**Tire-handling robot on a floor track**

**Who and why**
- Tire warehouses and wheel-assembly plants move tires between racks and conveyors by hand. It is heavy, repetitive work.
- They need a six-axis robot arm that travels along a floor track between the racks and lifts out tires that lie flat.
- We expect to build 200 systems a year.

**Handling**
- Arm: 210 kg at the tool face, with a 3100 mm reach to the wrist centre. The tire tool counts as part of the 210 kg.
- Tires: 13 to 18 inch rims, up to 15 kg.
- Rack places: tire centre 3 m from the track's centre line and 0.8 m behind the rack's front. The tire's top lies 0.8 to 2.5 m above the floor, with 350 mm free above it.
- Serve both sides of the track, and conveyors at any heading.
- Put a tire down within ±3 mm.

**Travel**
- At least 10 m of working travel, at 1.8 m/s or more.

**Site**
- Indoors, 5 to 40 °C, with rubber dust.
- Track and end stops fit a strip of level concrete 17 m long and 1.8 m wide. The arm may sweep beyond it.
- Whole system no more than 7 t.
- No rigid piece longer than 6 m in transport.

**Must mate with**
- Tool face to ISO 9409-1-125.
- Three-phase 400 V and 6 bar air. The controller's cabinet stands beside the track and is a separate project.

**Safety**
- If current or air fails, the arm holds its position and keeps the tire.
- A carriage that overruns at full speed must be stopped at the track's ends.

---

**What loads the machine**

The worst static case is 210 kg at the flange with the arm stretched out level. The flange then lies 2.965 m from the shoulder axis A2, so the payload alone asks 210 × 9.81 × 2.965 = 6.1 kN m. For the arm I estimate 220 kg of rocker at 0.5 m, 195 kg of forearm and drives at 1.4 m and 95 kg of wrist at 2.7 m. That adds 6.3 kN m, so A2 sees about 12.4. The elbow, A3, sees about 4.7 kN m.

The tire tool is lighter but longer. Even if 60 kg of tool and tire all sat at the tire's centre, 1.565 m from A5, the wrist would carry 0.92 kN m.

Across the track, the stretched arm tips the carriage with about 15 kN m.

**A track that resists tipping**

A 40 mm plate bed would be simple, but at 1010 mm wide it weighs 317 kg/m. A ladder of 150 × 200 × 10 beams with 150 mm square rungs weighs about 125. Over 15 m the plate costs 2.9 t more and breaks the 7 t limit, so I take the ladder, sawn and welded from S235. Three sections of 5.03 m meet the transport limit and join with fishplates. Foot plates stand on levelling anchors, 750 mm apart within each section.

For guidance I weigh ball rails against cam rollers. Ball rails want a machined seat along every welded section. Flat C45 guideways can be shimmed level on bright bar, then dowelled, and their hardened edges tolerate dust better. Each of four blocks carries 62 mm rollers above, below and beside the guideway. The lower ones are essential: 15 kN m over 0.87 m between the roller rows is 17 kN, while half the 2010 kg moving mass holds down only 10. One side therefore lifts with about 7 kN. Each guideway length has five M16 screws, the outer two 38 mm from its ends, so that no end rises into a step. Upper and side rollers sit on eccentrics, which take out the play.

A module 4 rack and a 24-tooth pinion drive the carriage through an 8:1 gearbox. The 30 N m motor gives 30 × 8 / 0.048 = 5 kN, or 4.5 after losses, and 12 kN at peak. At 2 m/s it turns at about 3200 rpm, within its 5300 limit. Its full torque is continuous only up to 1750 rpm, but cruising needs little more than friction.

**The arm's height and its joints**

A pedestal puts the base at 960 mm and A2 at 1635 mm, near the middle of the rack's height. It is a 660 × 12.5 mm tube, sized for stiffness: even through its hand holes 15 kN m makes only about 5 MPa. Its flanges are faced after welding.

The links are 1350 and 1400 mm, with A2 set 350 mm ahead of A1. Together they add up to the 3100 mm.

A1 to A3 use cycloidal reducers, whose own angular-contact bearings carry the joints. A2's motor and 265:1 reducer are rated at 6.7 kN m, well short of 12.4. I could fit a larger drive, but gravity is always there, so I add a gas balancer. Nitrogen at 175 bar acts through oil on a 56 mm piston with a 36 mm rod, an area of 1445 mm², and pulls 25 kN. At full stroke 0.34 L has gone into 1.5 L of accumulators. Slow compression raises the pressure to about 227 bar and the pull to 33 kN, which on a 0.188 m lever gives 6.2 kN m. A2 keeps about 6.2.

A1 needs more than one turn to serve every heading, so a fixed stop won't do. A dog pushes a trailing pin along a slot, which allows ±185°.

**Keeping weight out of the wrist**

Motors at the wrist would need no long shafts. But three at 10.5 kg, 1.4 m from A3, add 0.43 kN m and take it past its 4.9 rating. I put them behind the elbow, where they also balance the forearm. Three spur pairs in an oil bath drive three concentric shafts; mitre gears and compact reducers finish A5 and A6. The outer shaft is a 70 mm tube for stiffness. I estimate that the set first whirls near 5700 rpm, against 4400 in use.

**Castings for 200 a year**

Base, carousel, rocker and wrist body are hollow, curved and full of bearing seats. Welding them means many plates and much distortion, and 200 a year won't carry die-casting tools. I sand-cast them in ductile iron, with 2° of draft and 3 mm of stock on most machined faces.

The forearm is A356, aged to T6 by the foundry. In iron its 11 mm skin alone would weigh some 45 kg more, about 1.7 m from A2. That adds 0.8 kN m and takes A2 over its rating. Aluminium makes the elbow joint harder: fourteen M16 screws on hardened washers hold by friction, 14 × 80 kN × 0.14 × 0.1 m = 15.7 kN m against the drive's peak of 12.25. A pilot centres the joint and a diamond pin clocks it.

Gears are hobbed from 16MnCr5 and case-hardened. Plates are laser- or plasma-cut, and seats are milled where parts locate. The guideways, boom and tow plate are deburred before they reach assembly, as their edges could cut a fitter's hands.

**Reaching over a tire**

Pinching the tread needs room beside the tire, which a rack may not give. I lift from inside instead. A slim boom carries a flat head with three swinging arms, whose fingers have 12 mm lips that go under the upper bead. The lips carry the weight, so holding doesn't depend on grip force. Closed, the lips lie within a 152 mm radius and pass a 13 inch bead at 165. Spread, the fingers touch an 18 inch bead at the end of their stroke. One 30 N m air actuator turns all three through gears.

The boom is a 100 × 100 × 4 tube with the tire's centre 1350 mm from the flange. With 30 kg at the head it sags 294 × 1316³ / (3 × 210,000 × 2.26 × 10⁶) = 0.47 mm. Boom, head and sensor cable need about 315 mm above the tire on the way in.

**Cables and air**

The thickest moving cable is 28 mm and needs 7.5 diameters of bend radius, or 210 mm. I choose a 250 mm chain in a trough beside the track. The arm's leads rise through the hollow A1. Those for the elbow and wrist motors pass A2 and A3 on their axes, so there they bend and twist but keep their length. The tool hose runs outside along the forearm. With it fitted, the controller must keep A4 and A6 within half a turn.

**Building and servicing it**

The track is anchored, joined, shimmed and dowelled first, and the carriage runs in from the end. The arm is built on the bench: A1 reducer, base and A1 motor onto the carousel, then rocker and forearm, each followed by its motor, then the A4 shaft, the wrist, the other two shafts and the wrist motors, balancer and harness. It drops onto one round and one diamond pin and takes eight M24 bolts. Notches and setting pins restore each axis's zero. Every large oil room has plugs for filling and draining.

**Check against the brief**

- **210 kg:** not shown yet. A2 carries up to 6.4 of 6.7 kN m, when it reaches back over the base and the balancer gives only 4.2, and A3 carries 4.7 of 4.9. These margins are thin and rest on estimated masses. Before release the arm's links must be weighed and both sums redone, and a drive that comes out over its rating must grow. Both motors' currents are to be tested as well.
- **3100 mm reach:** missed by 5 mm. The links add up to it, but A2 stops 5° short of level, which leaves 3095. Before release A2 must move 6 mm forward on the carousel, and the balancer's rear pivot with it: 356 + 1350 × sin 85° + 1400 = 3101 mm, with no more load on A2. The carousel's casting has still to be reshaped for that, and the model doesn't have it yet.
- **Tires:** met for 13 to 18 inch rims, with no spare stroke at 18. 15 kg is well within the wrist's rating.
- **Rack places:** met. With the carriage square to the tire, the wrist centre works 1.1 to 1.5 m from A2. The valve under the boom starts 0.78 m behind the tire's centre, so it enters the rack by 20 mm, but 85 mm above the tire. 315 of the 350 mm is used. To draw a tire out, the carriage must stand about 1 m to one side, so that the wrist passes beside pedestal and shoulder.
- **Both sides, any heading:** met, ±185°.
- **±3 mm:** to be tested. The boom's sag uses 0.47.
- **Travel:** met, 11.6 m between the limit switches, at 2 m/s.
- **Strip:** met, 15.43 × 1.59 m.
- **5 to 40 °C and dust:** to be tested. At 5 °C the nitrogen loses about 5 % of its pressure, which leaves A2 with up to 6.6 of its 6.7 kN m, and the guideways run uncovered. If dust cakes on them, the roller blocks must get wipers.
- **Mass:** met by estimate, 6.15 t.
- **Transport:** met, 5.03 m.
- **Tool face and supplies:** met. The flange has the 125 mm pitch circle, with eleven M10 threads, an 80 mm pilot and a 10 mm dowel hole. The motors are 400 V types, and the gripper's actuator gives its 30 N m at 6 bar.
- **Loss of current or air:** to be tested. Every motor has a spring-applied brake, and the gripper's valve stays where it is behind a check valve.
- **Overrun:** to be tested. Carriage and rotor hold about 4.5 kJ, and a motor still pushing at its peak adds 1.2 over the absorbers' stroke. That makes 5.7, and the two absorbers at each end take 6.8. The motor's 5 kN brake removes only 4 kJ in the 800 mm after a limit switch, so a stop on the brake alone still touches them.

Two weak spots remain. A1's stop suits jogging speed only: a full-speed overrun with full payload brings more than 9 kJ, which it can't take, and after a crash its pin and buffers are renewed. The controller therefore gets a safety-rated limit on A1's speed near the ends, so that the arm meets the stop at jogging speed or less. A2 and A3 need the same limit: at full speed they bring about 6 kJ and over 1 kJ to their 40 × 30 mm buffers, which is also too much. Before release that limit is to be tested with full payload. The wrist's fast gears need ground flanks, and our shop has no gear grinder, so they are ground outside after hardening.

design.py (build123d, millimetres) builds the pieces and their assembly, and ends with product, the parts list, where each made piece names the folder of its shop programs. Part 1 of 6:

FILE: design.py
"""Six-axis tire-handling robot, 210 kg and 3100 mm, on a pedestal that travels along a floor track."""
import functools
import math
from bisect import bisect
from collections import defaultdict, namedtuple
from contextlib import contextmanager
from itertools import accumulate

from build123d import *


# Axes. In a link's own frame X points ahead, Y to its left and Z up.
A2_UP, A2_OUT, ROCKER, FOREARM, DROP, FLANGE_OUT = 675, 350, 1350, 1400, 41, 215
BASE_HEADING = 180
A1, A2, A3 = 44, -14, 9
RANGES = {"A1": (-185, 185), "A2": (-50, 85), "A3": (-210, 65), "A4": (-350, 350), "A5": (-125, 125), "A6": (-350, 350)}

# Fits and stock. Cap screws are grade 12.9, tightened as 8.8 on aluminium; all screws, studs and plugs get a locking and sealing compound.
PLAY, SPIGOT_PLAY, TIGHT, K5, LEAD, STOCK, DRAFT = 0.04, 0.15, 0.02, 0.011, 0.5, 3, 0.035
SEAL_TIGHT, CORD, GROOVE_W, GROOVE_DEPTH = 0.25, 3, 4, 2.4  # DIN 3760 press allowance; ISO 3601 groove, 20% squeeze
PITCH = {3: 0.5, 4: 0.7, 5: 0.8, 6: 1, 8: 1.25, 10: 1.5, 12: 1.75, 16: 2, 20: 2.5, 24: 3}
CLEARANCE = {3: 3.4, 4: 4.5, 5: 5.5, 6: 6.6, 8: 9, 10: 11, 12: 13.5, 16: 17.5, 20: 22, 24: 25}  # ISO 273
HEAD = {3: 5.5, 4: 7, 5: 8.5, 6: 10, 8: 13, 10: 16, 12: 18, 16: 24, 20: 30}  # ISO 4762
KEYS = {15: (5, 3, 2.3), 20: (6, 3.5, 2.8), 24: (8, 4, 3.3), 30: (8, 2.5, 1.8), 32: (10, 5, 3.3), 40: (12, 5, 3.3), 45: (8, 2, 2.3)}  # width, depth in shaft and hub: DIN 6885, but low keys for the hollow 30 and 45
BEARINGS = {"6002": (15, 32, 9), "6004": (20, 42, 12), "6006": (30, 55, 13), "6009": (45, 75, 16), "6901": (12, 24, 6), "61806": (30, 42, 7), "61826": (130, 165, 18),
            "NNF5008": (40, 68, 38), "BS2-2209": (45, 85, 28)}  # the last two: sealed roller bearings, greased for life, C 85 and 100 kN
NEEDLES = {"HK1516": (15, 21, 16), "HK1520-2RS": (15, 21, 20), "HK3020": (30, 37, 20)}  # drawn cups, ISO 3245, in N6 seats
THRUST_D, THRUST_T = {15: 28, 30: 47}, 4  # AXK needle cage between two AS washers
SPLINE_MODULE, SPLINE_L, RELIEF_W = 1, 20, 4
SETTING_PIN, SETTING_R = 6, {"A4": 90, "A5": 50, "A6": 92}  # at its zero, a pin passes through both halves of a wrist axis
GAUGE_HOLDER, GAUGE_SCREWS, GAUGE_SEAT, GAUGE_GAP, NOTCH_ANGLE = (28, 36, 16), (6, 24), 70, 10, 15  # mastering points of A1 to A3

# Track
RACK, RACK_MODULE, RACK_TEETH, RACK_SCREW_X = 40, 4, 100, 25
RACK_PITCH = math.pi * RACK_MODULE
RACK_L, RACK_SCREW_PITCH = RACK_TEETH * RACK_PITCH, 20 * RACK_PITCH
SECTIONS, SECTION, TRACK_START = 3, 4 * RACK_L, -5480  # the near end
RUNGS, RUNG_PITCH, RUNG, RUNG_WALL = 7, 750, 150, 6
BEAM_IN, BEAM_W, BEAM_H, BEAM_WALL, BEAM_TOP = 365, 150, 200, 10, 250
BEAM_X, BEAM_Z = BEAM_IN + BEAM_W / 2, BEAM_TOP - BEAM_H / 2
FOOT_W, FOOT_L, FOOT_T, FOOT_AHEAD, ANCHOR_X, ANCHOR_THREAD = 290, 110, 20, 140, 115, 20
FOOT_Z = BEAM_TOP - BEAM_H - FOOT_T
RISER_X, RISER_W, RISER_H = 480, 50, 70
GUIDE_IN, GUIDE_W, GUIDE_T, GUIDE_L = 420, 85, 30, SECTION / 3
GUIDE_SCREWS, GUIDE_PITCH = 5, 400  # the outer two hold a guideway's ends down against the lower rollers
SHIM_T, GUIDE_DOWEL, GUIDE_DOWELS = 1, 10, 1400
GUIDE_Z = BEAM_TOP + RISER_H + SHIM_T
LEDGE_W, LEDGE_T = 50, 20
RUNG_TOP = BEAM_TOP - LEDGE_T
RACK_X = BEAM_IN - LEDGE_W
FISH_L, FISH_H, FISH_T, FISH_PITCH = 240, 100, 15, 60
PLUG_T, STOP_T, STOP_H, STOP_IN, STOP_SCREWS = 25, 25, 300, 110, (70, 120)
ABSORBER_D, ABSORBER_OUT, ABSORBER_BACK, ABSORBER_STROKE = 64, 150, 175, 100
TROUGH_X, TROUGH_W, TROUGH_H, TROUGH_T, TROUGH_LIP, TROUGH_SCREWS = 810, 340, 150, 2, 20, 240
TROUGH_L, TROUGH_ARM_W, TROUGH_ARM_L, TROUGH_ARMS = SECTION / 4, 60, 600, 780
CHAIN_H, CHAIN_R, CHAIN_LINK, CHAIN_BAND, CHAIN_PLAY, CHAIN_LOOP, CHAIN_FIXED = 60, 250, 125, 20, 3, -2280, 2750
CHAIN_W = TROUGH_W - 2 * (TROUGH_T + CHAIN_PLAY)
GLIDE_X, GLIDE_WALL, GLIDE_TROUGHS = 136, 3, range(7, 11)
BRAKING_WAY = 800  # from a limit switch to the absorbers: 2 t at 2 m/s on the 5 kN of the motor's brake
SWITCH_CAM = (30, BRAKING_WAY + ABSORBER_STROKE, 50)

# Carriage and pedestal
DECK_W, DECK_FRONT, DECK_REAR, DECK_T = 830, -720, 530, 40
DECK_SEAT = 1  # depth of the milled seats for roller blocks and pedestal
DECK_Z = GUIDE_Z - DECK_SEAT
DECK_TOP = DECK_Z + DECK_T
ROLLER_D, ROLLER_W, ROLLER_STUD, ROLLER_STUD_L, ROLLER_THREAD_L = 62, 29, 24, 50, 25  # NUKR 62
ECCENTRIC_D, ECCENTRIC_L, ECCENTRIC = 28, 22, 1  # collar of NUKRE 62
NUT_ROOM, NUT_FLOOR = 50, 32
BLOCK_T, BLOCK_TAIL, BLOCK_HEAD, BLOCK_NOSE, BLOCK_LOW, BLOCK_HIGH = 55, 150, 80, 90, 60, 90
BLOCK_X, BLOCK_SCREWS, SIDE_ROLLER_Y = GUIDE_IN - 1 - BLOCK_T / 2, (-30, -70, -110), 118
TRAVEL = (TRACK_START + ABSORBER_OUT + BLOCK_HEAD + BLOCK_NOSE - DECK_FRONT, TRACK_START + SECTIONS * SECTION - ABSORBER_OUT - BLOCK_HEAD - BLOCK_NOSE - DECK_REAR)
RAIL_TEETH, FELT_TEETH, RAIL_RATIO = 24, 18, 8
DRIVE_AT = (RACK_X + RACK_MODULE * (1 - RAIL_TEETH / 2), -575)
FELT_AT = (RACK_X + RACK_MODULE * (1 - FELT_TEETH / 2), -410)
DRIVE_PLATE, DRIVE_PLATE_T, DRIVE_SCREWS = (200, 250), 20, (160, 210)
GEARBOX, GEARBOX_H, GEARBOX_FOOT, GEARBOX_PILOT, GEARBOX_PCD, GEARBOX_NOSE, GEARBOX_SHAFT = 140, 90, 18, 110, 165, 62, 40
PUMP_AT, PUMP_SCREWS = (-240, -490), 150
SWITCHES = {"near": (-330, -680), "home": (-280, -680), "far": (-330, 490)}
BOX_AT, BOX, BOX_SCREWS, BOX_GLANDS = (0, 470), (240, 96, 130), 266, (-90, -54, -18, 18, 54, 90)
TOW_X, TOW_W, TOW_T, CHAIN_SCREWS = 330, 120, 12, (150, 50)
TOW_Y = DECK_REAR + BLOCK_SCREWS[1]
TOW_CLAMP_X, TOW_CLAMP_TURN, DECK_CLAMP_X, DECK_CLAMP_Y = 490, 45, 370, 300  # clamps that keep the leads off guideway and rollers
PEDESTAL_D, PEDESTAL_WALL, PEDESTAL_HOLE, PEDESTAL_HOLE_Z = 660, 12.5, 150, 760
PEDESTAL_FOOT_D, PEDESTAL_FOOT_T, PEDESTAL_PCD, PEDESTAL_SCREWS, PEDESTAL_TOP_T = 790, 22, 730, 12, 32
BASE_Z = 960
PEDESTAL_Z = DECK_TOP - DECK_SEAT + PEDESTAL_FOOT_T
PEDESTAL_H = BASE_Z - PEDESTAL_TOP_T - PEDESTAL_Z

# Bought drives
Motor = namedtuple("Motor", "side length flange pilot pcd screw shaft shaft_l")
BIG, SMALL = Motor(190, 280, 16, 180, 215, 12, 32, 58), Motor(125, 235, 12, 110, 145, 8, 24, 48)
Reducer = namedtuple("Reducer", "flange body carrier bore length flange_at flange_t screw case_pcd carrier_pcd carrier_angles pin_pcd pin throw module sun planet crank")
RV1 = Reducer(482, 420, 380, 124, 135, 43, 80, 12, 454, 340, tuple(range(10, 360, 20)), 370, 12, 2, 2, 76, 57, 36)
RV2 = Reducer(395, 340, 290, 58, 150, 70, 30, 16, 368, 240, tuple(range(0, 360, 30)), 300, 10, 1.7, 1.75, 17, 75, 36)
RV3 = Reducer(325, 280, 240, 44, 125, 60, 25, 12, 303, 200, (-170, *range(-110, 111, 20), 170), 246, 8, 1.4, 1.5, 17, 71, 30)
RV_PINS, RV_SCREWS, RV_SEAT, RV_PLATE, PLANET_W = 60, 24, 5, 38, 14
Compact = namedtuple("Compact", "flange body carrier length case flange_at screws case_pcd carrier_screws carrier_pcd input ratio")
RV4 = Compact(238, 190, 200, 110, (26, 110), (26, 102), 16, 220, 12, 166, 62, 123)
RV5 = Compact(222, 180, 124, 68, (6, 68), (40, 62), 16, 202, 8, 100, 44, 119)
RV6 = Compact(206, 166, 140, 55, (2, 55), (15, 42), 16, 184, 12, 104, 36, 121)
CENTRE_MODULE, CENTRE_TEETH, A1_PINION_TEETH = 3, 100, 18

# Base
BASE_W, BASE_CORNER, BASE_PAD, BASE_PAD_IN, BASE_FLANGE, BASE_WALL = 830, 350, 12, 215, 32, 14
BASE_BOLT_R, BASE_BOLT_SPREAD, BASE_PIN = 400, 7, 20
CONE_FOOT_R, CONE_TOP_R, CONE_TOP, BASE_ROOF, BASE_NECK_R, RV1_Z = 345, 232, 232, 212, 205, 257
WINDOW = ((125, 205, 12), (220, 205, 10), (268, 130, 20), (268, 112, 8), (180, 112, 30))
TOWER_BACK, TOWER_FRONT, TOWER_W, TOWER_STEP, TOWER_POST, TOWER_TOP = -368, -250, 250, 260, -322, 340
PANEL_W, PANEL_H, PANEL_T, PANEL_Z, PANEL_SCREWS = 210, 190, 6, 145, (186, 166)
SOCKETS, EARTH_AT = {"motor": (-48, -42, 50), "data": (4, -42, 20), "rail": (52, -42, 20)}, (28, -64)
BOARD, BOARD_SCREWS, BOARD_UP, STANDOFF = (140, 64), (130, 54), 32, 12
BOARD_PLUGS, BOARD_PLUG_Y, BOARD_INLET = [17.5 * k for k in range(-3, 4)], 24, (-60.5, -14.5)
BOARD_BOX, BOARD_BOX_FLOOR, BOARD_BOX_SCREWS = (168, 80, 50), 6, (156, 28)
ENTRY, ENTRY_SCREWS, BACKSHELL = (148, 26, 16), 134, 40
GASKET_T, GASKET_GAP = 0.5, 0.4  # as cut and as squeezed
LID_T, LID_SCREW_Y, A1_DOG, A1_BUFFER_R = 8, 95, (305, 20), 285
STOP_X, STOP_PIN, STOP_BODY, STOP_SLIDE, STOP_FLOOR = -278, 22, 30, 94, TOWER_STEP - STOCK  # trailing stop
CABLE_TUBE, CABLE_TUBE_WALL, CABLE_TUBE_TOP, CABLE_TUBE_PCD, CABLE_TUBE_SEAL = 116, 4, 500, 140, 30
A1_DRAIN, CABLE_GRIP_T = (95, 60), 8

# Carousel; rows are (along, bottom, top, right, left, fullness, widest)
TABLE_Z, TABLE_TOP, CHAMBER_R, CHAMBER_TOP, A1_MOTOR_Z = RV1_Z + RV1.flange_at + RV1.flange_t, 482, 200, 440, 490
A1_MOTOR_X = -CENTRE_MODULE * (CENTRE_TEETH + A1_PINION_TEETH) / 2
CHEEK_Y, TAIL_BEND, TAIL_END = 160, 190, -186
CHEEK = [(-706, 562, 698, -68, 68, 2, 0), (-547, 556, 702, -70, 70, 2.2, 0), (-400, 522, 702, -56, 64, 2.6, 0), (-249, 450, 702, -50, 58, 3, 0), (-90, 418, 718, -50, 66, 3.4, 0),
         (30, 412, 755, -52, 70, 3.6, 0), (130, 412, 832, -54, 64, 4, 0), (245, 422, 878, -54, 54, 4.5, 0), (565, 460, 890, -54, 46, 5, 0)]
CHEEK_ROOM = [(-628, 573, 687, -56, 56, 2.1, 0), (-547, 569, 689, -57, 57, 2.2, 0), (-400, 538, 689, -43, 51, 2.6, 0), (-249, 490, 689, -37, 45, 3, 0), (-90, 490, 704, -37, 52, 3.2, 0), (30, 490, 740, -39, 56, 3.4, 0), (130, 495, 800, -40, 50, 3.6, 0)]
CORE_HOLES = ((-250, 600), (-60, 610))
RV2_Y, A2_MOTOR_Y, A2_DISH = 100, 145, 290
LIFT_LUG, TAIL_PAD = (140, 862, 42), (52, 707)
TAIL_RIB = ((-432, 560, 4), (-420, 496, 12), (-396, 500, 10), (-362, 482, 10), (-342, 452, 16), (-312, 464, 10), (-270, 452, 4), (-270, 520, 4))
PIVOT, LEVER, BALANCER_Y = (-439, 630), (-197, 21), -225
DOG_T, DOG_HALF, BUFFER, OVERRUN = 25, 45, (40, 30), 1.5
A2_DOG, A2_BUFFER_R, A3_DOG, A3_BUFFER_R = -67.5, 230, -97.5, 212
A2_BUFFER_Y = RV2_Y - RV2.flange_at + DOG_T / 2

# Balancer
BORE_D, BARREL_D, BARREL_FROM, BARREL_TO, ROD_D, PISTON_L = 56, 70, 62, 420, 36, 28  # bore and rod
MOUTH_D, MOUTH_FROM, SEAL_RAMP = 58, 346, (1, 4)  # the ports lie in a wider mouth, so that the piston's seal passes them untouched
PISTON_SEAL, GUIDE_RING = (45, 4.2), (52.9, 4)  # grooves to ISO 7425-1 and ISO 10766
REAR_EYE_D, REAR_EYE_W, ROD_EYE_D, ROD_EYE_W, ROD_EYE_L = 140, 45, 90, 35, 90
CIRCLIP, SNAP_RING, SNAP_SPAN = (88.5, 3), (65.8, 2.5), 28  # groove and thickness of DIN 472 85, and of the two DIN 471 68 on the NNF5008
SNAP_RING_ZS = (-SNAP_SPAN / 2 - SNAP_RING[1], SNAP_SPAN / 2)
COLLAR_D, COLLAR_L = 84, 66
MANIFOLD_AT, MANIFOLD = 352, (250, 96, 40)
ACCUMULATOR_OFF, ACCUMULATOR_D, ACCUMULATOR_L, ACCUMULATOR_NECK = 103, 128, 154, 58
BALANCER_L = math.dist(PIVOT, (A2_OUT + Vector(*LEVER).rotate(Axis.Z, -A2).X, A2_UP + Vector(*LEVER).rotate(Axis.Z, -A2).Y))
ROD_L = 397

# Rocker; rows are (along, rear, front, right, left, fullness)
ROCKER_PARTING, ROCKER_WALL, HUB_R, HUB_T, HEAD_R, EAR_R, EAR_SLOT = -266, 12, 206, 86, 168, 65, 50
RV3_Y = -125
HUB_Y, HEAD_Y = RV2_Y - RV2.flange_at - RV2.flange_t, RV3_Y - RV3.flange_at - RV3.flange_t
ROCKER_ROWS = [(-200, -240, 200, -312, -24, 5), (21, -262, 203, -314, -24, 5), (75, -243, 202, -315, -25, 5), (130, -204, 196, -317, -30, 5), (210, -183, 186, -319, -46, 5), (340, -165, 171, -323, -80, 5),
               (530, -142, 149, -329, -124, 5), (720, -130, 135, -335, -162, 5), (910, -124, 128, -341, -193, 5), (1100, -128, 134, -347, -214, 5), (1240, -149, 151, -351, -220, 5), (ROCKER + HEAD_R, -HEAD_R, HEAD_R, -352, -221, 5)]
HOOD = ((-145, -18), (-70, 54), (0, 84), (55, 89), (120, 66), (190, 10), (250, -45))
HOOD_ROOT = ((-145, -40), (-70, -35), (0, -45), (55, -65), (120, -100), (190, -145), (250, -185))
POCKET_R, POCKET_FLOOR, POCKET_NOTCH = 122, -286, (100, 146)
EAR_PIN_HEAD = 50
A3_BUFFER_Y = RV3_Y - RV3.flange_at + DOG_T / 2

# Forearm; rows are (along, bottom, top, right, left, fullness, widest)
ARM_BACK, ARM_END, ARM_R, ARM_WALL = -172, 965, 119, 11
ARM = [(ARM_BACK - STOCK, -205, 152, -120, 172, 5, 0), (-80, -203, 160, -120, 168, 4.6, 0), (0, -198, 163, -120, 160, 4.2, 0), (150, -184, 138, -120, 146, 3.4, 0), (260, -172, 113, -119, 133, 2.8, 0),
       (420, -161, 90, -117, 121, 2.3, 0), (640, -155, 76, -115, 115, 2, 0), (840, -159, 78, -118, 118, 2, 0), (ARM_END + STOCK, -DROP - ARM_R, ARM_R - DROP, -ARM_R, ARM_R, 2, 0)]
ARM_RIB, ARM_RIB_R = ((232, -111, -52), (420, -98, -93), (560, -74, -117), (690, -30, -136)), 12  # the blend that runs from the buffer lug down into the belly
BULKHEAD, A3_OPENING, A3_SIDE_Y, A3_INSIDE_Y = (-78, -56), 238, 170, -102
A3_DOWEL, A3_DOWEL_ANGLE, A3_WASHER = 16, 140, (17, 30, 3)
A3_FLANGE_D, A3_FLANGE_T, A3_FLANGE_PCD = 284, 20, 262
ARM_PADS = ((-150, 176), (210, 162), (800, 88))
MOTOR_PLATE_T, MOTOR_RISE, WRIST_MODULE, WHEEL_W, WHEEL_HUB = 20, 82, 2, 14, 12
MOTOR_PLATE = ((-108, 150, 22), (160, 150, 22), (160, 10, 30), (95, -150, 40), (-80, -150, 30), (-108, -60, 60))
MOTOR_OPENING = ((-82, 132, 30), (142, 132, 40), (142, 30, 40), (50, -126, 30), (-50, -126, 30), (-86, -50, 40))
MOTOR_PLATE_SCREWS = ((-97, 52), (26, 141), (151, 112), (140, -4), (90, -100), (72, -136), (-72, -128), (-97, -20))
MOTOR_PLATE_DOWELS, MOTOR_PLATE_PLUGS = ((-87, -80), (151, 50)), ((90, 0), (-70, 0))
Stage = namedtuple("Stage", "pinion wheel side at shaft bore fit needle seal")
STAGES = {"A4": Stage(44, 79, 1, -107, 45, 34, K5, "HK3020", 4), "A5": Stage(30, 61, -1, -137, 30, 17, -K5, "HK1516", 3), "A6": Stage(36, 46, 0, -167, 15, 0, 0, None, 0)}
# A drive shaft's lengths are shrunk together. Spigot and its length; places of the joints along the forearm
SPIGOTS, SEAMS = {"A4": (65, 30), "A5": (25, 30), "A6": (10, 25)}, {"A4": (80, 950), "A5": (250, 750), "A6": (798,)}
A4_TUBE, A4_TUBE_WALL, A4_SEAL, A5_TUBE = 70, 3, (50, 68, 8), 29
END_FLOAT, THRUST_SCREW_L = 0.3, 35
HOSE_UP, HOSE_D, HOLDER_SCREWS = 26, 20, 48
CLAMP_UP, CLAMP_BORE, CLAMP_SCREWS = 31, 40, 64  # harness clamps
BRACKET_T, BRACKET_Y, CROSSING = 6, -100, (345, -270)  # the harness crosses the rocker's plane ahead of the elbow, where the rocker never comes

# Wrist, from its centre
WRIST_BACK, NECK_FROM, NECK_FLANGE, HUB5_R, TONGUE = ARM_END - FOREARM, -250, 28, 62, (-56, 60)
NECK = [(-232, -68, 68, -68, 68, 2, 0), (-200, -60, 60, -61, 61, 2.1, 0), (-160, -53, 53, -55, 55, 2.4, 0), (-110, -48, 48, -52, 52, 2.8, 0), (-20, -48, 48, -50, 50, 3, 0)]
SLEEVE_D, SLEEVE_FLANGE, SLEEVE_PCD = 74, (104, 8), 89
Mitre = namedtuple("Mitre", "module teeth face bore hub front back")
MITRE5, MITRE6 = Mitre(2, 34, 12, 30, 44, 34, 56), Mitre(1.5, 26, 8, 15, 27, 17, 33)
SOCKET_X = {"A4": -375, "A5": -318, "A6": -285}
CARTRIDGE_D, CARTRIDGE_FLANGE, CARTRIDGE_PCD, CROSS_X, CROSS_TEETH = 45, (68, 6), 56, 100, 25
FORK, SWING_R, SWING_LEFT, SWING_RIGHT, SWING_FRONT, GEAR_FLOOR = (-58, 63), 118, 100, -108, 155, -72
OVAL = ((-95, 0), (-72, 52), (0, 84), (70, 68), (125, 57), (152, 0))
COVER_T, COVER_SCREWS = 10, ((-70, 38), (0, 66), (72, 55), (134, 33))
CAP_H, TOOL_FLANGE_D, TOOL_FLANGE_T = 38, 200, 18
TOOL_PCD, TOOL_PILOT, TOOL_DOWEL = 125, 80, 10  # ISO 9409-1-125

# Gripper, from the tool flange
ADAPTER_D, ADAPTER_T, ADAPTER_PCD, BOOM_FLANGE_T = 210, 22, 184, 12
BOOM_W, BOOM_H, BOOM_WALL, BOOM_END, BOOM_CAP_T = 100, 100, 4, 1500, 4
BOOM_FROM = ADAPTER_T + BOOM_FLANGE_T
GRIP_X, CASE_H = 1350, 40
GRIP_MODULE, GRIP_SUN, GRIP_PLANET, GRIP_ARM, GRIP_ARM_T = 2, 69, 41, 115, 15
GRIP_R, GRIP_ANGLES = GRIP_MODULE * (GRIP_SUN + GRIP_PLANET) / 2, (60, 180, 300)
FINGER_D, FINGER_L, FINGER_THREAD, LIP_D, LIP_T, FINGER_HOME = 30, 50, 12, 54, 6, 125
ACTUATOR_D, ACTUATOR_H, ACTUATOR_PCD = 96, 85, 116
DUCT, DUCT_AT, DUCT_SCREWS, VALVE_X, VALVE_SCREWS = (500, 40, 40), 1000, 400, 500, 120
LINE_PITCH, CLIP_ALONG, CLIP_SCREWS, PORT_R, PORT_Z = 9, 64, 38, 56, 55
TIRE_D, TIRE_BORE, TIRE_W, TIRE_WALL, BEAD_IN = 637, 457, 225, 9, 14  # 225/40 R18

# Frames whose z points to a link's left, its right, ahead, back and down
LEFT, RIGHT, DOWN = Rot(-90, 0, 0), Rot(90, 0, 0), Rot(180, 0, 0)
AHEAD, BACK = Plane.YZ.location, Plane(x_dir=(0, -1, 0), z_dir=(-1, 0, 0), origin=(0, 0, 0)).location
HERE, CUT = Location(), Mode.SUBTRACT


# ---------------------------------------------------------------- features

FEATURES, _open = {}, []


def piece(make):
    """Builds a piece once, and keeps the list of its machined features for the programs."""
    @functools.cache
    @functools.wraps(make)
    def built(*sizes):
        _open.append([])
        part = make(*sizes)
        FEATURES[id(part)] = _open.pop()
        return part
    return built


def note(kind, **sizes):
    if _open:
        _open[-1].append(dict(kind=kind, **sizes))


def point(at, *local):
    return [round(v, 4) for v in (at * Pos(*local or (0, 0, 0))).position]


def way(at, *local):
    return [round(v, 6) for v in (at * Pos(*local or (0, 0, 1))).position - at.position]


def polar(r, angle):
    return r * math.cos(math.radians(angle)), r * math.sin(math.radians(angle))


def up(z):
    return Pos(0, 0, z)


def spun(angle):
    return Rot(0, 0, angle)


def ring(at, pcd, count, start=0):
    """Places on a bolt circle; count may also be a list of angles."""
    angles = [start + 360 * k / count for k in range(count)] if isinstance(count, int) else count
    return [at * Pos(*polar(pcd / 2, a)) for a in angles]


def corners(at, size):
    return [at * Pos(i * size[0] / 2, j * size[1] / 2) for i in (-1, 1) for j in (-1, 1)]


def spaced(length, pitch):
    """Stations at a pitch, centred on a length."""
    return [pitch * (k + 0.5) - length / 2 for k in range(round(length / pitch))]


def outline(points, at=HERE):
    """A sketch through corners (u, v) or (u, v, radius)."""
    area = sum(a[0] * b[1] - b[0] * a[1] for a, b in zip(points, [*points[1:], points[0]]))
    with BuildSketch(Plane(at)) as s:
        Polygon(*[tuple(p[:2]) for p in (points if area > 0 else points[::-1])], align=None)
        for u, v, r in (p for p in points if len(p) == 3 and p[2]):
            fillet(s.vertices().sort_by_distance((u, v, 0))[0], r)
    return s.sketch


def oblong(x0, x1, y0, y1, r=0):
    return [(x0, y0, r), (x1, y0, r), (x1, y1, r), (x0, y1, r)]


def centred(w, h, r=0):
    return oblong(-w / 2, w / 2, -h / 2, h / 2, r)


def slab(points, z0, z1, at=HERE, mode=Mode.ADD):
    extrude(outline(points, at * up(z0)), z1 - z0, mode=mode)


def disc(d, z0, z1, at=HERE, mode=Mode.ADD):
    with Locations([p * up((z0 + z1) / 2) for p in (at if isinstance(at, list) else [at])]):
        Cylinder(d / 2, abs(z1 - z0), mode=mode)


def spin(profile, at=HERE, mode=Mode.ADD):
    """Revolves corners (radius, z) about the z of a place."""
    return revolve(outline(profile, at * RIGHT), Axis(at.position, Plane(at).z_dir), mode=mode)


def stepped(steps, sign, ramp=None):
    """Corners along steps (z, d, z, d, ..., z) of a shaft (sign 1) or bore (-1), with a lead-in on every outer corner. ramp: rise and run of those between the ends."""
    zs, rs, out = steps[::2], [d / 2 for d in steps[1::2]], []
    for k, r in enumerate(rs):
        for z, other, into in ((zs[k], k - 1, 1), (zs[k + 1], k + 1, -1)):
            within = 0 <= other < len(rs)
            proud = r > 0 and (not within or sign * (r - rs[other]) > 1.5 * LEAD)
            rise, run = ramp if ramp and within else (LEAD, LEAD)
            out += [(r - sign * rise, z), (r, z + into * run)][::into] if proud else [(r, z)]
    return list(dict.fromkeys(out))


def turned(outside, bore=0, crown=0, ramp=None):
    """A turned body about z. outside and bore are steps; a plain number is a through bore. crown: a larger chamfer on the top edge; ramp: lead-ins for seals in the bore."""
    bore = bore if isinstance(bore, tuple) else (outside[0], bore, outside[-1])
    skin, (d, top) = stepped(outside, 1), outside[-2:]
    skin = skin[:-2] + [(d / 2, top - crown), (d / 2 - crown, top)] if crown else skin
    note("turned", outside=skin, bore=stepped(bore, -1, ramp), steps=outside, bore_steps=bore)
    spin(skin + stepped(bore, -1, ramp)[::-1])


def thread(d, pitch, z0, z1, male=True):
    """A thread about z, which is drawn plain."""
    note("thread", male=male, d=d, pitch=pitch, z0=z0, z1=z1)


def drill(places, d, depth, blind=False, sink=(0, 0), tap=(0, 0, 0), ream=False):
    """Holes down from each place. sink: counterbore and its depth; tap: thread, pitch and depth."""
    wide, deep = max(sink, (tap[0], tap[2]))
    mouth = [(wide / 2, 0), (wide / 2, -deep), (d / 2, -deep)] if wide else [(d / 2, 0)]
    wall = mouth[:2] if deep >= depth else mouth + [(d / 2, -depth)]
    tool = spin([(0, 0), *wall, (0, -depth - 0.3 * d * blind)], mode=Mode.PRIVATE)
    with Locations(places):
        add(tool, mode=CUT)
    for at in places:
        note("hole", at=at, d=d, depth=depth, blind=blind, sink=sink, tap=tap, ream=ream)


def clear(places, m, depth, sunk=0):
    """Clearance holes for screws of size m, counterbored so deep."""
    drill(places, CLEARANCE[m], depth, sink=(math.ceil(HEAD[m] * 1.08), sunk) if sunk else (0, 0))


def tap(places, m, depth, through=False, pitch=None):
    pitch = pitch or PITCH[m]
    drill(places, round(m - pitch, 1), depth + (0 if through else math.ceil(2 * pitch)), not through, tap=(m, pitch, depth))


def seat(at, d, depth, lead=True):
    """A milled round seat down from a place, with a lead-in at its mouth."""
    c = 2 * LEAD * lead
    spin([(0, 0), *([(d / 2 + c, 0)] if lead else []), (d / 2, -c), (d / 2, -depth), (0, -depth)], at, CUT)
    note("seat", at=at, d=d, depth=depth, lead=c)


def face_off(at, d, stock=STOCK + 1):
    """Mills a round face down to a place."""
    seat(at * up(stock), d, stock, lead=False)


def window(at, d, depth):
    """A round opening in a tube's wall."""
    disc(d, -depth, 0, at, CUT)
    note("window", at=at, d=d, depth=depth)


def back_face(at, d, depth):
    """Faces the far side of a flange, from its rim in to a diameter."""
    spin(oblong(d / 2, d, -depth, 0), at, CUT)
    note("back_face", at=at, d=d, depth=depth)


def ring_groove(at, d, width):
    """A circlip's groove in a bore, down from a place."""
    disc(d, -width, 0, at, CUT)
    note("ring_groove", at=at, d=d, depth=width)


def housing_for(number):
    """Diameter and depth of a bearing's seat, with its interference."""
    _, outside, width = BEARINGS.get(number) or NEEDLES[number]
    return outside - (K5 if number in BEARINGS else TIGHT), width


def pocket(at, points, depth):
    """A milled pocket down from a place."""
    slab(points, -depth, 0, at, CUT)
    note("pocket", at=at, points=points, depth=depth)


def boss(r, root, top, at, edge=0, mode=Mode.ADD):
    """A cast boss of radius r at its top, with draft down to its root."""
    spin([(0, root), (r + DRAFT * (top - root), root), (r, top, edge), (0, top)], at, mode)


def lug(points, root, top, at, mode=Mode.ADD):
    """A cast lug with that outline at its top, and draft down to its root."""
    us, vs = [p[0] for p in points], [p[1] for p in points]
    u, v, grow = (min(us) + max(us)) / 2, (min(vs) + max(vs)) / 2, 2 * DRAFT * (top - root)
    fu, fv = 1 + grow / (max(us) - min(us)), 1 + grow / (max(vs) - min(vs))
    loft([outline([(u + (p[0] - u) * fu, v + (p[1] - v) * fv, *p[2:]) for p in points], at * up(root)), outline(points, at * up(top))], ruled=True, mode=mode)


def keyway(d, z0, z1):
    """A hub's keyway, towards +x."""
    w, _, deep = KEYS[d]
    slab(oblong(0, d / 2 + deep, -(w + PLAY) / 2, (w + PLAY) / 2), z0, z1, mode=CUT)
    note("broach", z0=z0, z1=z1, section={"type": "keyway", "w": w + PLAY, "to": d / 2 + deep})


def key_slot(d, z, length):
    """A shaft's keyseat, towards +x."""
    w, deep, _ = KEYS[d]
    pocket(Pos(d / 2, 0, z) * AHEAD, centred(w, length, w / 2 - 0.01), deep)


def key(d, z, length):
    """The key as it lies in that keyseat."""
    w, deep, high = KEYS[d]
    slab(centred(w, length, w / 2 - 0.01), -deep, high - 0.3, Pos(d / 2, 0, z) * AHEAD)


def tooth_flank(module, teeth):
    """(radius, half angle) up the flank of a 20 degree involute tooth, thinned for backlash."""
    pitch, angle = module * teeth / 2, math.radians(20)
    base, root, tip = pitch * math.cos(angle), pitch - 1.25 * module, pitch + module
    involute = lambda a: math.tan(a) - a
    half = lambda r: math.degrees((math.pi / 2 - 0.05) / teeth + involute(angle) - involute(math.acos(min(base / r, 1))))
    start = base if base > root + 0.1 else root
    return [(root, half(root) + math.degrees(0.07 * module / root))] * (start > root) + [(r, half(r)) for r in (start, 0.55 * start + 0.45 * tip, tip)]


def gear_sketch(module, teeth, at=HERE):
    """A gear's outline, with a tooth on +x."""
    flank, edges = tooth_flank(module, teeth), []
    for k in range(teeth):
        rise, fall = ([Vector(*polar(r, 360 * k / teeth + s * a)) for r, a in flank] for s in (-1, 1))
        edges += [Edge.make_three_point_arc(*f[-3:]) for f in (rise, fall)] + [Edge.make_line(*f[:2]) for f in (rise, fall) if len(f) > 3]
        edges += [Edge.make_line(rise[-1], fall[-1]), Edge.make_line(fall[0], polar(flank[0][0], 360 * (k + 1) / teeth - flank[0][1]))]
    return at * Face(Wire(edges))


def hob(module, teeth, z0, z1):
    """Cuts the gaps of a gear or an involute spline into a blank."""
    rim = Face(Wire.make_circle(module * (teeth / 2 + 2))) - gear_sketch(module, teeth)
    extrude(up(z0) * rim, z1 - z0, dir=(0, 0, 1), mode=CUT)
    note("teeth", module=module, teeth=teeth, z0=z0, z1=z1)


def tip_d(module, teeth):
    return module * (teeth + 2)


def spline_teeth(d):
    return round(d / SPLINE_MODULE) - 2


def spline_minor(d):
    return d - 4 * SPLINE_MODULE


def spline_neck(d):
    return d - 4.6 * SPLINE_MODULE


def spline_socket(d, z0, z1):
    """Broaches the socket for a splined shaft of outside diameter d."""
    teeth = spline_teeth(d)
    flank = [(r, a + math.degrees(0.1 / r)) for r, a in tooth_flank(SPLINE_MODULE, teeth)]
    flank = [(spline_minor(d) / 2 - 0.1, flank[0][1]), flank[-2], (d / 2 + 0.2, flank[-1][1])]
    points = [polar(r, 360 * k / teeth + s * a) for k in range(teeth) for s in (-1, 1) for r, a in flank[::-s]]
    slab(points, z0, z1, mode=CUT)
    note("broach", z0=z0, z1=z1, section={"type": "polygon", "outline": [[round(u, 3), round(v, 3)] for u, v in points]})


def meshed(turn, teeth, toward, other_teeth):
    """How far a gear is turned that meshes, in the direction toward, with one turned by turn."""
    return toward + 180 + (180 - (turn - toward) * teeth) / other_teeth


# ---------------------------------------------------------------- sculpted bodies

def section(y0, y1, z0, z1, n, mid, slope):
    """An outline across X, y0 to y1 wide at height mid and z0 to z1 high. n: 2 is an ellipse, 6 nearly square. slope is the draft."""
    y, half, edges = (y0 + y1) / 2, (y1 - y0) / 2, []
    for high in (z1 - mid, z0 - mid):
        lean = min(slope * abs(high), 0.6 * half) * min(n - 2, 1)
        turns = [k * math.pi / 400 for k in range(401)]
        rise = [abs(math.sin(t)) ** (2 / n) if 0 < k < 400 else 0 for k, t in enumerate(turns)]
        fine = [(0, y + (half - lean * r) * math.copysign(abs(math.cos(t)) ** (2 / n), math.cos(t)), mid + high * r) for t, r in zip(turns, rise)]
        run = [0, *accumulate(map(math.dist, fine, fine[1:]))]
        spots = [(bisect(run, s := run[-1] * k / 12) - 1, s) for k in range(1, 12)]
        points = [Vector(fine[0]), *(Vector(fine[i]) + (Vector(fine[i + 1]) - fine[i]) * ((s - run[i]) / (run[i + 1] - run[i])) for i, s in spots), Vector(fine[-1])]
        ways = [Vector(0, -lean, sense * high).normalized() * (run[-1] / 12) for sense in (1, -1)]
        edges.append(Edge.make_spline(points, ways, parameters=list(range(13)), scale=False))
    return Wire(edges)


def rounded(row, depth, how):
    """Rows that close an end over depth, as a "dome" or a "barrel"."""
    x, y0, y1, z0, z1, n, mid = row
    y, out = (y0 + y1) / 2, []
    for f in (0.12, 0.2, 0.3, 0.4, 0.5, 0.6, 0.7, 0.8, 0.87, 0.93, 0.97, 0.99, 1):
        fz = f if how == "dome" else 1 - (1 - f) ** 4 * 1.3
        out.append((x + depth * (1 - math.sqrt(1 - f * f)), y + (y0 - y) * f, y + (y1 - y) * f, mid + (z0 - mid) * fz, mid + (z1 - mid) * fz, n, mid))
    return out


def even(rows, count):
    """Rows at even steps, on curves that pass through the given ones and never overshoot them."""
    steps = [math.hypot(b[0] - a[0], max(abs(v - u) for u, v in zip(a[1:5], b[1:5]))) for a, b in zip(rows, rows[1:])]
    rates = [[(v - u) / h for u, v in zip(a, b)] for a, b, h in zip(rows, rows[1:], steps)]
    slopes = [rates[0], *([2 * p * q / (p + q) if p * q > 0 else 0 for p, q in zip(a, b)] for a, b in zip(rates, rates[1:])), rates[-1]]
    out = []
    for i in range(count):
        s, k = i * sum(steps) / (count - 1), 0
        while k < len(steps) - 1 and s > steps[k]:
            s, k = s - steps[k], k + 1
        t, h = s / steps[k], steps[k]
        out.append([(1 + 2 * t) * (1 - t) ** 2 * a + t * (1 - t) ** 2 * h * p + t * t * (3 - 2 * t) * b + t * t * (t - 1) * h * q for a, b, p, q in zip(rows[k], rows[k + 1], slopes[k], slopes[k + 1])])
    return out


def body(rows, station, start=None, end=None, count=20):
    """A smooth solid through rows (x, y0, y1, z0, z1, n, mid); station(x) places each section. start and end are (depth, kind) of a closed end."""
    rows = rounded(rows[0], *start) + rows[1:] if start else rows
    rows = rows[:-1] + rounded(rows[-1], -end[0], end[1])[::-1] if end else rows
    return Solid.make_loft([station(r[0]) * section(*r[1:], DRAFT) for r in even(rows, count)])


def thinned(rows, wall):
    return [(x, y0 + wall, y1 - wall, z0 + wall, z1 - wall, *rest) for x, y0, y1, z0, z1, *rest in rows]


def level(rows):
    """Rows (along, bottom, top, right, left, n, widest) of a level link, as sections in the frame RIGHT."""
    return [(x, z0, z1, -y1, -y0, n, -mid) for x, z0, z1, y0, y1, n, mid in rows]


def along_x(x):
    return Pos(x, 0, 0) * RIGHT


# ---------------------------------------------------------------- track

RUNG_YS = spaced(RUNGS * RUNG_PITCH, RUNG_PITCH)
FOOT_YS = [y - FOOT_AHEAD for y in RUNG_YS]
ARM_YS = [y + s * TROUGH_ARMS / 2 for y in spaced(SECTION, TROUGH_L) for s in (-1, 1)]
CHAIN_END_Y = CHAIN_FIXED + TOW_W / 2 - TRACK_START - 1.5 * SECTION
FEED_BOX_Y = SECTION / 2 - 100
TROUGH_FLOOR = FOOT_Z + FOOT_T + TROUGH_T
CHAIN_Z = TROUGH_FLOOR + CHAIN_H / 2 + CHAIN_R
# The chain's moving end, from the middle of the loop. It is mounted lower than the loop's top, so the upper run falls towards it.
CHAIN_TOW_Y, CHAIN_TOW_Z = TOW_Y - TOW_W / 2 - CHAIN_LOOP, DECK_TOP + TOW_T + CHAIN_H / 2 - CHAIN_Z
CHAIN_FALL = math.degrees(math.asin(CHAIN_R / math.hypot(CHAIN_TOW_Y, CHAIN_TOW_Z)) - math.atan2(CHAIN_TOW_Z, CHAIN_TOW_Y))


def hollow_section(w, h, wall, length, at):
    """An EN 10219 tube, centred along the z of a place."""
    slab(centred(w, h, 2 * wall), -length / 2, length / 2, at)
    slab(centred(w - 2 * wall, h - 2 * wall, wall), -length / 2, length / 2, at, CUT)


def guide_screws(at):
    return [at * Pos(0, y) for y in spaced(GUIDE_SCREWS * GUIDE_PITCH, GUIDE_PITCH)]


def guide_dowels(at):
    return ring(at, GUIDE_DOWELS, 2, 90)


@piece
def make_beam():
    with BuildPart() as p:
        hollow_section(BEAM_W, BEAM_H, BEAM_WALL, SECTION, RIGHT)
        tap([Pos(BEAM_W / 2, y - math.copysign(SECTION / 2, y)) * AHEAD for y in spaced(FISH_L, FISH_PITCH)], 10, BEAM_WALL, through=True)
    return p.part


@piece
def make_beam_plug():
    with BuildPart() as p:
        slab(centred(BEAM_W - 2 * BEAM_WALL - 0.4, BEAM_H - 2 * BEAM_WALL - 0.4, BEAM_WALL + 6), 0, PLUG_T)
        tap(corners(up(PLUG_T), STOP_SCREWS), 16, PLUG_T, through=True)
    return p.part


@piece
def make_rung():
    with BuildPart() as p:
        hollow_section(RUNG, RUNG, RUNG_WALL, 2 * BEAM_IN, AHEAD)
        drill([up(-RUNG / 2) * DOWN], 8, RUNG_WALL)  # vent for welding
    return p.part


@piece
def make_riser():
    """Too long to be planed after welding, so the guideway is shimmed level on the bright bar"""
    with BuildPart() as p:
        slab(centred(RISER_W, SECTION), 0, RISER_H)
        tap([at for y in spaced(SECTION, GUIDE_L) for at in guide_screws(Pos(0, y, RISER_H))], 16, 32)
        drill([at for y in spaced(SECTION, GUIDE_L) for at in guide_dowels(Pos(0, y, RISER_H))], GUIDE_DOWEL, 23, blind=True, ream=True)
    return p.part


@piece
def make_guide_shim():
    """A pack of strips, made up to level its guideway; drawn as one"""
    with BuildPart() as p:
        slab(centred(RISER_W, round(GUIDE_L) - 4), 0, SHIM_T)
        clear(guide_screws(up(SHIM_T)), 16, SHIM_T)
        clear(guide_dowels(up(SHIM_T)), GUIDE_DOWEL, SHIM_T)
    return p.part


@piece
def make_rack_ledge():
    with BuildPart() as p:
        slab(oblong(0, LEDGE_W, -SECTION / 2, SECTION / 2), 0, LEDGE_T)
        tap([Pos(RACK_SCREW_X, y, LEDGE_T) for y in spaced(SECTION, RACK_SCREW_PITCH)], 10, LEDGE_T, through=True)
    return p.part


@piece
def make_foot_plate():
    with BuildPart() as p:
        slab(centred(FOOT_W, FOOT_L, 10), 0, FOOT_T)
        tap([Pos(s * ANCHOR_X, 0, FOOT_T) for s in (-1, 1)], ANCHOR_THREAD, FOOT_T, through=True, pitch=1.5)
    return p.part


@piece
def make_levelling_anchor():
    """A hollow jack screw, locked by the nut of the floor anchor that runs through it; drawn as one, without what lies in the concrete"""
    r = ANCHOR_THREAD / 2
    with BuildPart() as p:
        spin([(0, 0), (38, 0), (38, 8), (22, 14), (r, 14), (r, 62), (6, 62), (6, 88), (0, 88)])
        thread(ANCHOR_THREAD, 1.5, 16, 62)
        slab(hexagon(16), 62, 78)
    return p.part


@piece
def make_guideway():
    with BuildPart() as p:
        slab(oblong(GUIDE_IN - RISER_X, GUIDE_IN + GUIDE_W - RISER_X, -GUIDE_L / 2, GUIDE_L / 2), 0, GUIDE_T)
        clear(guide_screws(up(GUIDE_T)), 16, GUIDE_T, sunk=17)
        drill(guide_dowels(up(GUIDE_T)), GUIDE_DOWEL, GUIDE_T, ream=True)
    return p.part


@piece
def make_rack():
    depth, lean = 2.25 * RACK_MODULE, math.tan(math.radians(20))
    mouth = RACK_PITCH / 4 + RACK_MODULE * lean + 0.05
    with BuildPart() as p:
        slab(oblong(0, RACK, -RACK_L / 2, RACK_L / 2), 0, RACK)
        with BuildSketch():
            with Locations([(0, y) for y in spaced(RACK_L, RACK_PITCH)]):
                Polygon((0, -mouth), (depth, depth * lean - mouth), (depth, mouth - depth * lean), (0, mouth), align=None)
        extrude(amount=RACK, mode=CUT)
        clear([Pos(RACK_SCREW_X, y, RACK) for y in spaced(RACK_L, RACK_SCREW_PITCH)], 10, RACK, sunk=11)
    return p.part


@piece
def make_fishplate():
    with BuildPart() as p:
        slab(centred(FISH_L, FISH_H, 8), 0, FISH_T)
        clear([Pos(x, 0, FISH_T) for x in spaced(FISH_L, FISH_PITCH)], 10, FISH_T)
    return p.part


ABSORBER_AT = (BLOCK_X - BEAM_X, GUIDE_Z - BLOCK_LOW / 2 - BEAM_Z)


@piece
def make_end_stop():
    with BuildPart() as p:
        slab(oblong(-STOP_IN, BEAM_W / 2 + 5, -BEAM_H / 2, STOP_H - BEAM_H / 2, 15), 0, STOP_T)
        clear(corners(up(STOP_T), STOP_SCREWS), 16, STOP_T)
        drill([Pos(*ABSORBER_AT, STOP_T)], ABSORBER_D + 1, STOP_T)
    return p.part


@piece
def make_absorber():
    """Threaded body with its collar, rod and button; drawn as one, with the rod out"""
    button = ABSORBER_OUT - 16
    with BuildPart() as p:
        turned((-ABSORBER_BACK, ABSORBER_D, 0, ABSORBER_D + 8, button - ABSORBER_STROKE, 20, button, 60, ABSORBER_OUT))
        thread(ABSORBER_D, 2, 0, -ABSORBER_BACK)
    return p.part


@piece
def make_ring_nut():
    with BuildPart() as p:
        turned((0, ABSORBER_D + 20, 12), ABSORBER_D)
        for angle in range(0, 360, 90):
            slab(oblong(ABSORBER_D / 2 + 7, ABSORBER_D, -4, 4), 0, 12, spun(angle), CUT)
        thread(ABSORBER_D, 2, 0, 12, male=False)
    return p.part


@piece
def make_buffer(d, h, stud):
    with BuildPart() as p:
        spin([(0, -1.5 * stud), (stud / 2, -1.5 * stud), (stud / 2, 0), (d / 2, 0), (d / 2 - 2, h, 4), (0, h)])
        thread(stud, PITCH[stud], 0, -1.5 * stud)
    return p.part


@piece
def make_trough_arm():
    with BuildPart() as p:
        slab(oblong(TROUGH_W / 2 - TROUGH_ARM_L, TROUGH_W / 2, -TROUGH_ARM_W / 2, TROUGH_ARM_W / 2), 0, FOOT_T)
        tap([Pos(s * TROUGH_SCREWS / 2, 0, FOOT_T) for s in (-1, 1)], 8, FOOT_T, through=True)
    return p.part


@piece
def make_trough():
    """Each length has the holes for the chain's end and the feed box."""
    t, w, h = TROUGH_T, TROUGH_W / 2, TROUGH_H
    floor = lambda y: Pos(0, y % TROUGH_L - TROUGH_L / 2, t)
    side = [(w, 0, 2 * t), (w, h - t, t), (w + TROUGH_LIP, h - t, 0), (w + TROUGH_LIP, h, 0), (w - t, h, 2 * t), (w - t, t, t)]
    with BuildPart() as p:
        slab(side + [(-u, v, r) for u, v, r in side[::-1]], -TROUGH_L / 2, TROUGH_L / 2, RIGHT)
        clear([at for y in ARM_YS[:2] for at in ring(floor(y), TROUGH_SCREWS, 2)], 8, t)
        clear(corners(floor(CHAIN_END_Y), CHAIN_SCREWS) + ring(floor(FEED_BOX_Y), BOX_SCREWS, 2), 8, t)
    return p.part


@piece
def make_glide_bar():
    """Carries the chain's upper run beyond its fixed end; the trough's own screws hold it."""
    screws_at = Pos(TROUGH_SCREWS / 2 - GLIDE_X, 0)
    with BuildPart() as p:
        hollow_section(CHAIN_H, CHAIN_H, GLIDE_WALL, round(TROUGH_L) - 4, up(CHAIN_H / 2) * RIGHT)
        drill(ring(screws_at * up(CHAIN_H), TROUGH_ARMS, 2, 90), 15, GLIDE_WALL)
        clear(ring(screws_at * DOWN, TROUGH_ARMS, 2, 90), 8, GLIDE_WALL)
    return p.part


@piece
def make_switch_cam():
    with BuildPart() as p:
        slab(centred(*SWITCH_CAM[:2]), 0, SWITCH_CAM[2])
    return p.part

@piece
def make_drag_chain(moving):
    """Side bands, cross bars and end plates, about the middle of the loop: the run that lies in the trough, or the loop and upper run, which travel as one"""
    outer, inner, band = CHAIN_R + CHAIN_H / 2, CHAIN_R - CHAIN_H / 2, CHAIN_BAND
    low, high, top, foot = CHAIN_FIXED - CHAIN_LOOP, CHAIN_TOW_Y, CHAIN_TOW_Z + CHAIN_H / 2, CHAIN_TOW_Z - CHAIN_H / 2
    links = [Pos(y, -CHAIN_R) for y in range(CHAIN_LINK // 2, low, CHAIN_LINK)] + [spun(-CHAIN_FALL) * Pos(y, CHAIN_R) for y in range(CHAIN_LINK // 2, int(high), CHAIN_LINK)]
    loop = [spun(a) * Pos(0, CHAIN_R) for a in (12, 43, 74, 105, 136, 168)]
    with BuildPart() as p:
        with BuildSketch(Plane.YZ.offset(-CHAIN_W / 2), Plane.YZ.offset(CHAIN_W / 2 - band)):
            with BuildLine():
                Polyline(polar(outer, 90 - CHAIN_FALL), (high, top), (high + TOW_W, top), (high + TOW_W, foot), (high, foot), polar(inner, 90 - CHAIN_FALL))
                Polyline((0, -outer), (low + TOW_W, -outer), (low + TOW_W, -inner), (0, -inner))
                for r in (outer, inner):
                    ThreePointArc(polar(r, 90 - CHAIN_FALL), (-r, 0), (0, -r))
            make_face()
            with Locations([at * Pos(CHAIN_LINK / 2 - 5, 0) for at in links]):
                Rectangle(8, CHAIN_H - 26, mode=CUT)
        extrude(amount=band, dir=(1, 0, 0))
        with Locations([AHEAD * at * Pos(0, s * (CHAIN_H / 2 - 8)) for at in links + loop for s in (-1, 1)]):
            Box(34, 6, CHAIN_W - band)
        for y, z in ((low, -outer), (high, foot)):
            slab(oblong(-CHAIN_W / 2, CHAIN_W / 2, y, y + TOW_W), z, z + 4)
            clear(corners(Pos(0, y + TOW_W / 2, z + 4), CHAIN_SCREWS), 8, 4)
        split(bisect_by=Plane.XY.offset(6 + 0.4 * moving - inner), keep=Keep.TOP if moving else Keep.BOTTOM)
    return p.part


def gland_at(k):
    return Pos(BOX_GLANDS[k], 0, BOX[2] + 16)


@piece
def make_junction_box():
    """A sealed box with a lid, two feet and six glands."""
    w, d, h = BOX
    with BuildPart() as p:
        slab(centred(w, d, 8), 0, h - 14)
        slab(centred(w + 4, d + 4, 10), h - 14, h)
        slab(centred(BOX_SCREWS + 22, 40, 6), 0, 4)
        disc(30, 0, 16, [Pos(x, 0, h) for x in BOX_GLANDS])
        clear(ring(up(4), BOX_SCREWS, 2), 8, 4)
    return p.part


# ---------------------------------------------------------------- carriage

BLOCKS = [(s * e, Pos(s * BLOCK_X, y, GUIDE_Z) * spun(90 - 90 * e)) for s in (1, -1) for e, y in ((1, DECK_REAR), (-1, DECK_FRONT))]
TOW_AT = Pos(BLOCK_X, TOW_Y)
TOW_CLAMP = Pos(TOW_CLAMP_X, TOW_Y, TOW_T) * spun(TOW_CLAMP_TURN)
DECK_CLAMPS = [Pos(DECK_CLAMP_X, s * DECK_CLAMP_Y) * spun(90) for s in (1, -1)]


def base_bolts(at):
    return ring(at, 2 * BASE_BOLT_R, [a + s * BASE_BOLT_SPREAD for a in range(45, 360, 90) for s in (-1, 1)])


def base_pins(at):
    return ring(at, 2 * BASE_BOLT_R, 2, 45)


@piece
def make_deck():
    top = up(DECK_T)
    with BuildPart() as p:
        slab(oblong(-DECK_W / 2, DECK_W / 2, DECK_FRONT + 2, DECK_REAR - 2, 6), 0, DECK_T)
        disc(GEARBOX_PILOT + 14, 0, DECK_T, Pos(*DRIVE_AT), CUT)
        disc(400, 0, DECK_T, mode=CUT)  # lightening hole
        seat(top, PEDESTAL_FOOT_D + 10, DECK_SEAT, lead=False)
        for _, at in BLOCKS:
            pocket(up(-GUIDE_Z) * at * DOWN, oblong(-BLOCK_T / 2 - 12, BLOCK_T / 2 + 12, -12, BLOCK_TAIL + 6, 11), DECK_SEAT)
        clear([up(DECK_T - GUIDE_Z) * at * Pos(0, y) for _, at in BLOCKS for y in BLOCK_SCREWS], 16, DECK_T)
        tap(ring(top, PEDESTAL_PCD, PEDESTAL_SCREWS, 15), 20, DECK_T, through=True)
        tap(corners(top * Pos(*DRIVE_AT), DRIVE_SCREWS) + [top * Pos(*FELT_AT)], 12, DECK_T, through=True)
        tap(ring(top * Pos(*PUMP_AT), PUMP_SCREWS, 2) + ring(top * Pos(*BOX_AT), BOX_SCREWS, 2), 8, 18)
        tap([top * Pos(*at) for at in SWITCHES.values()], 18, DECK_T, through=True, pitch=1)
        tap([at for clamp in DECK_CLAMPS for at in clamp_screws(top * clamp)], 6, 12)
    return p.part


def roller_places(hand):
    """Below, above and beside the guideway, in a roller block's frame; each x lies along the track."""
    out, r = spun(90 - 90 * hand) * AHEAD, ROLLER_D / 2
    return [Pos(hand * BLOCK_T / 2, BLOCK_HEAD / 2, -r) * out, Pos(hand * BLOCK_T / 2, BLOCK_HEAD / 2, GUIDE_T + r) * out, Pos(hand * (GUIDE_IN - BLOCK_X - r), SIDE_ROLLER_Y, 0) * spun(90)]


@piece
def make_roller_block(hand):
    """The upper and the side roller sit on eccentrics, by which their play is taken out."""
    nose, (lower, upper, side) = BLOCK_HEAD + BLOCK_NOSE, roller_places(hand)
    with BuildPart() as p:
        slab([(-BLOCK_TAIL, -BLOCK_LOW), (nose, -BLOCK_LOW), (nose, 0), (BLOCK_HEAD, 0), (BLOCK_HEAD, BLOCK_HIGH), (0, BLOCK_HIGH), (0, 0), (-BLOCK_TAIL, 0)], -BLOCK_T / 2, BLOCK_T / 2, AHEAD)
        tap([Pos(0, y) for y in BLOCK_SCREWS], 16, 32)
        seat(lower, ROLLER_STUD, NUT_FLOOR + 1)
        for at in (upper, side):
            seat(at * Pos(ECCENTRIC, 0), ECCENTRIC_D, NUT_FLOOR + 1)
        for at in (lower, upper):
            seat(at * up(-BLOCK_T) * DOWN, NUT_ROOM, BLOCK_T - NUT_FLOOR, lead=False)
        pocket(Pos(0, SIDE_ROLLER_Y, -BLOCK_LOW) * DOWN, centred(BLOCK_T + 24, NUT_ROOM, 11), BLOCK_LOW - NUT_FLOOR)
    return p.part


@piece
def make_roller_stud(eccentric):
    r, plain = ROLLER_STUD / 2, ROLLER_THREAD_L - ROLLER_STUD_L
    with BuildPart() as p:
        spin([(0, -ROLLER_STUD_L), (r, -ROLLER_STUD_L), (r, plain), (r - TIGHT / 2, plain + 1), (r - TIGHT / 2, 0), (20, 0), (20, 4), (16, 4), (16, ROLLER_W - 2), (20, ROLLER_W - 2), (20, ROLLER_W + 1), (0, ROLLER_W + 1)])
        if eccentric:
            disc(ECCENTRIC_D - PLAY, -ECCENTRIC_L, 0, Pos(ECCENTRIC, 0))
        slab(hexagon(14), ROLLER_W - 6, ROLLER_W + 1, mode=CUT)
        thread(ROLLER_STUD, 1.5, plain, -ROLLER_STUD_L)
    return p.part


@piece
def make_roller():
    with BuildPart() as p:
        turned((1.5, ROLLER_D, ROLLER_W + 0.5), (1.5, 40.4, 4.05, 32.06, ROLLER_W - 2.05, 40.4, ROLLER_W + 0.5))
    return p.part


@piece
def make_drive_plate():
    with BuildPart() as p:
        slab(centred(*DRIVE_PLATE, 12), 0, DRIVE_PLATE_T)
        seat(up(DRIVE_PLATE_T), GEARBOX_PILOT, DRIVE_PLATE_T)
        drill(corners(up(DRIVE_PLATE_T), DRIVE_SCREWS), 14.5, DRIVE_PLATE_T)  # wide, to set the backlash
        clear(ring(DOWN, GEARBOX_PCD, 4, 45), 10, DRIVE_PLATE_T, sunk=11)
    return p.part
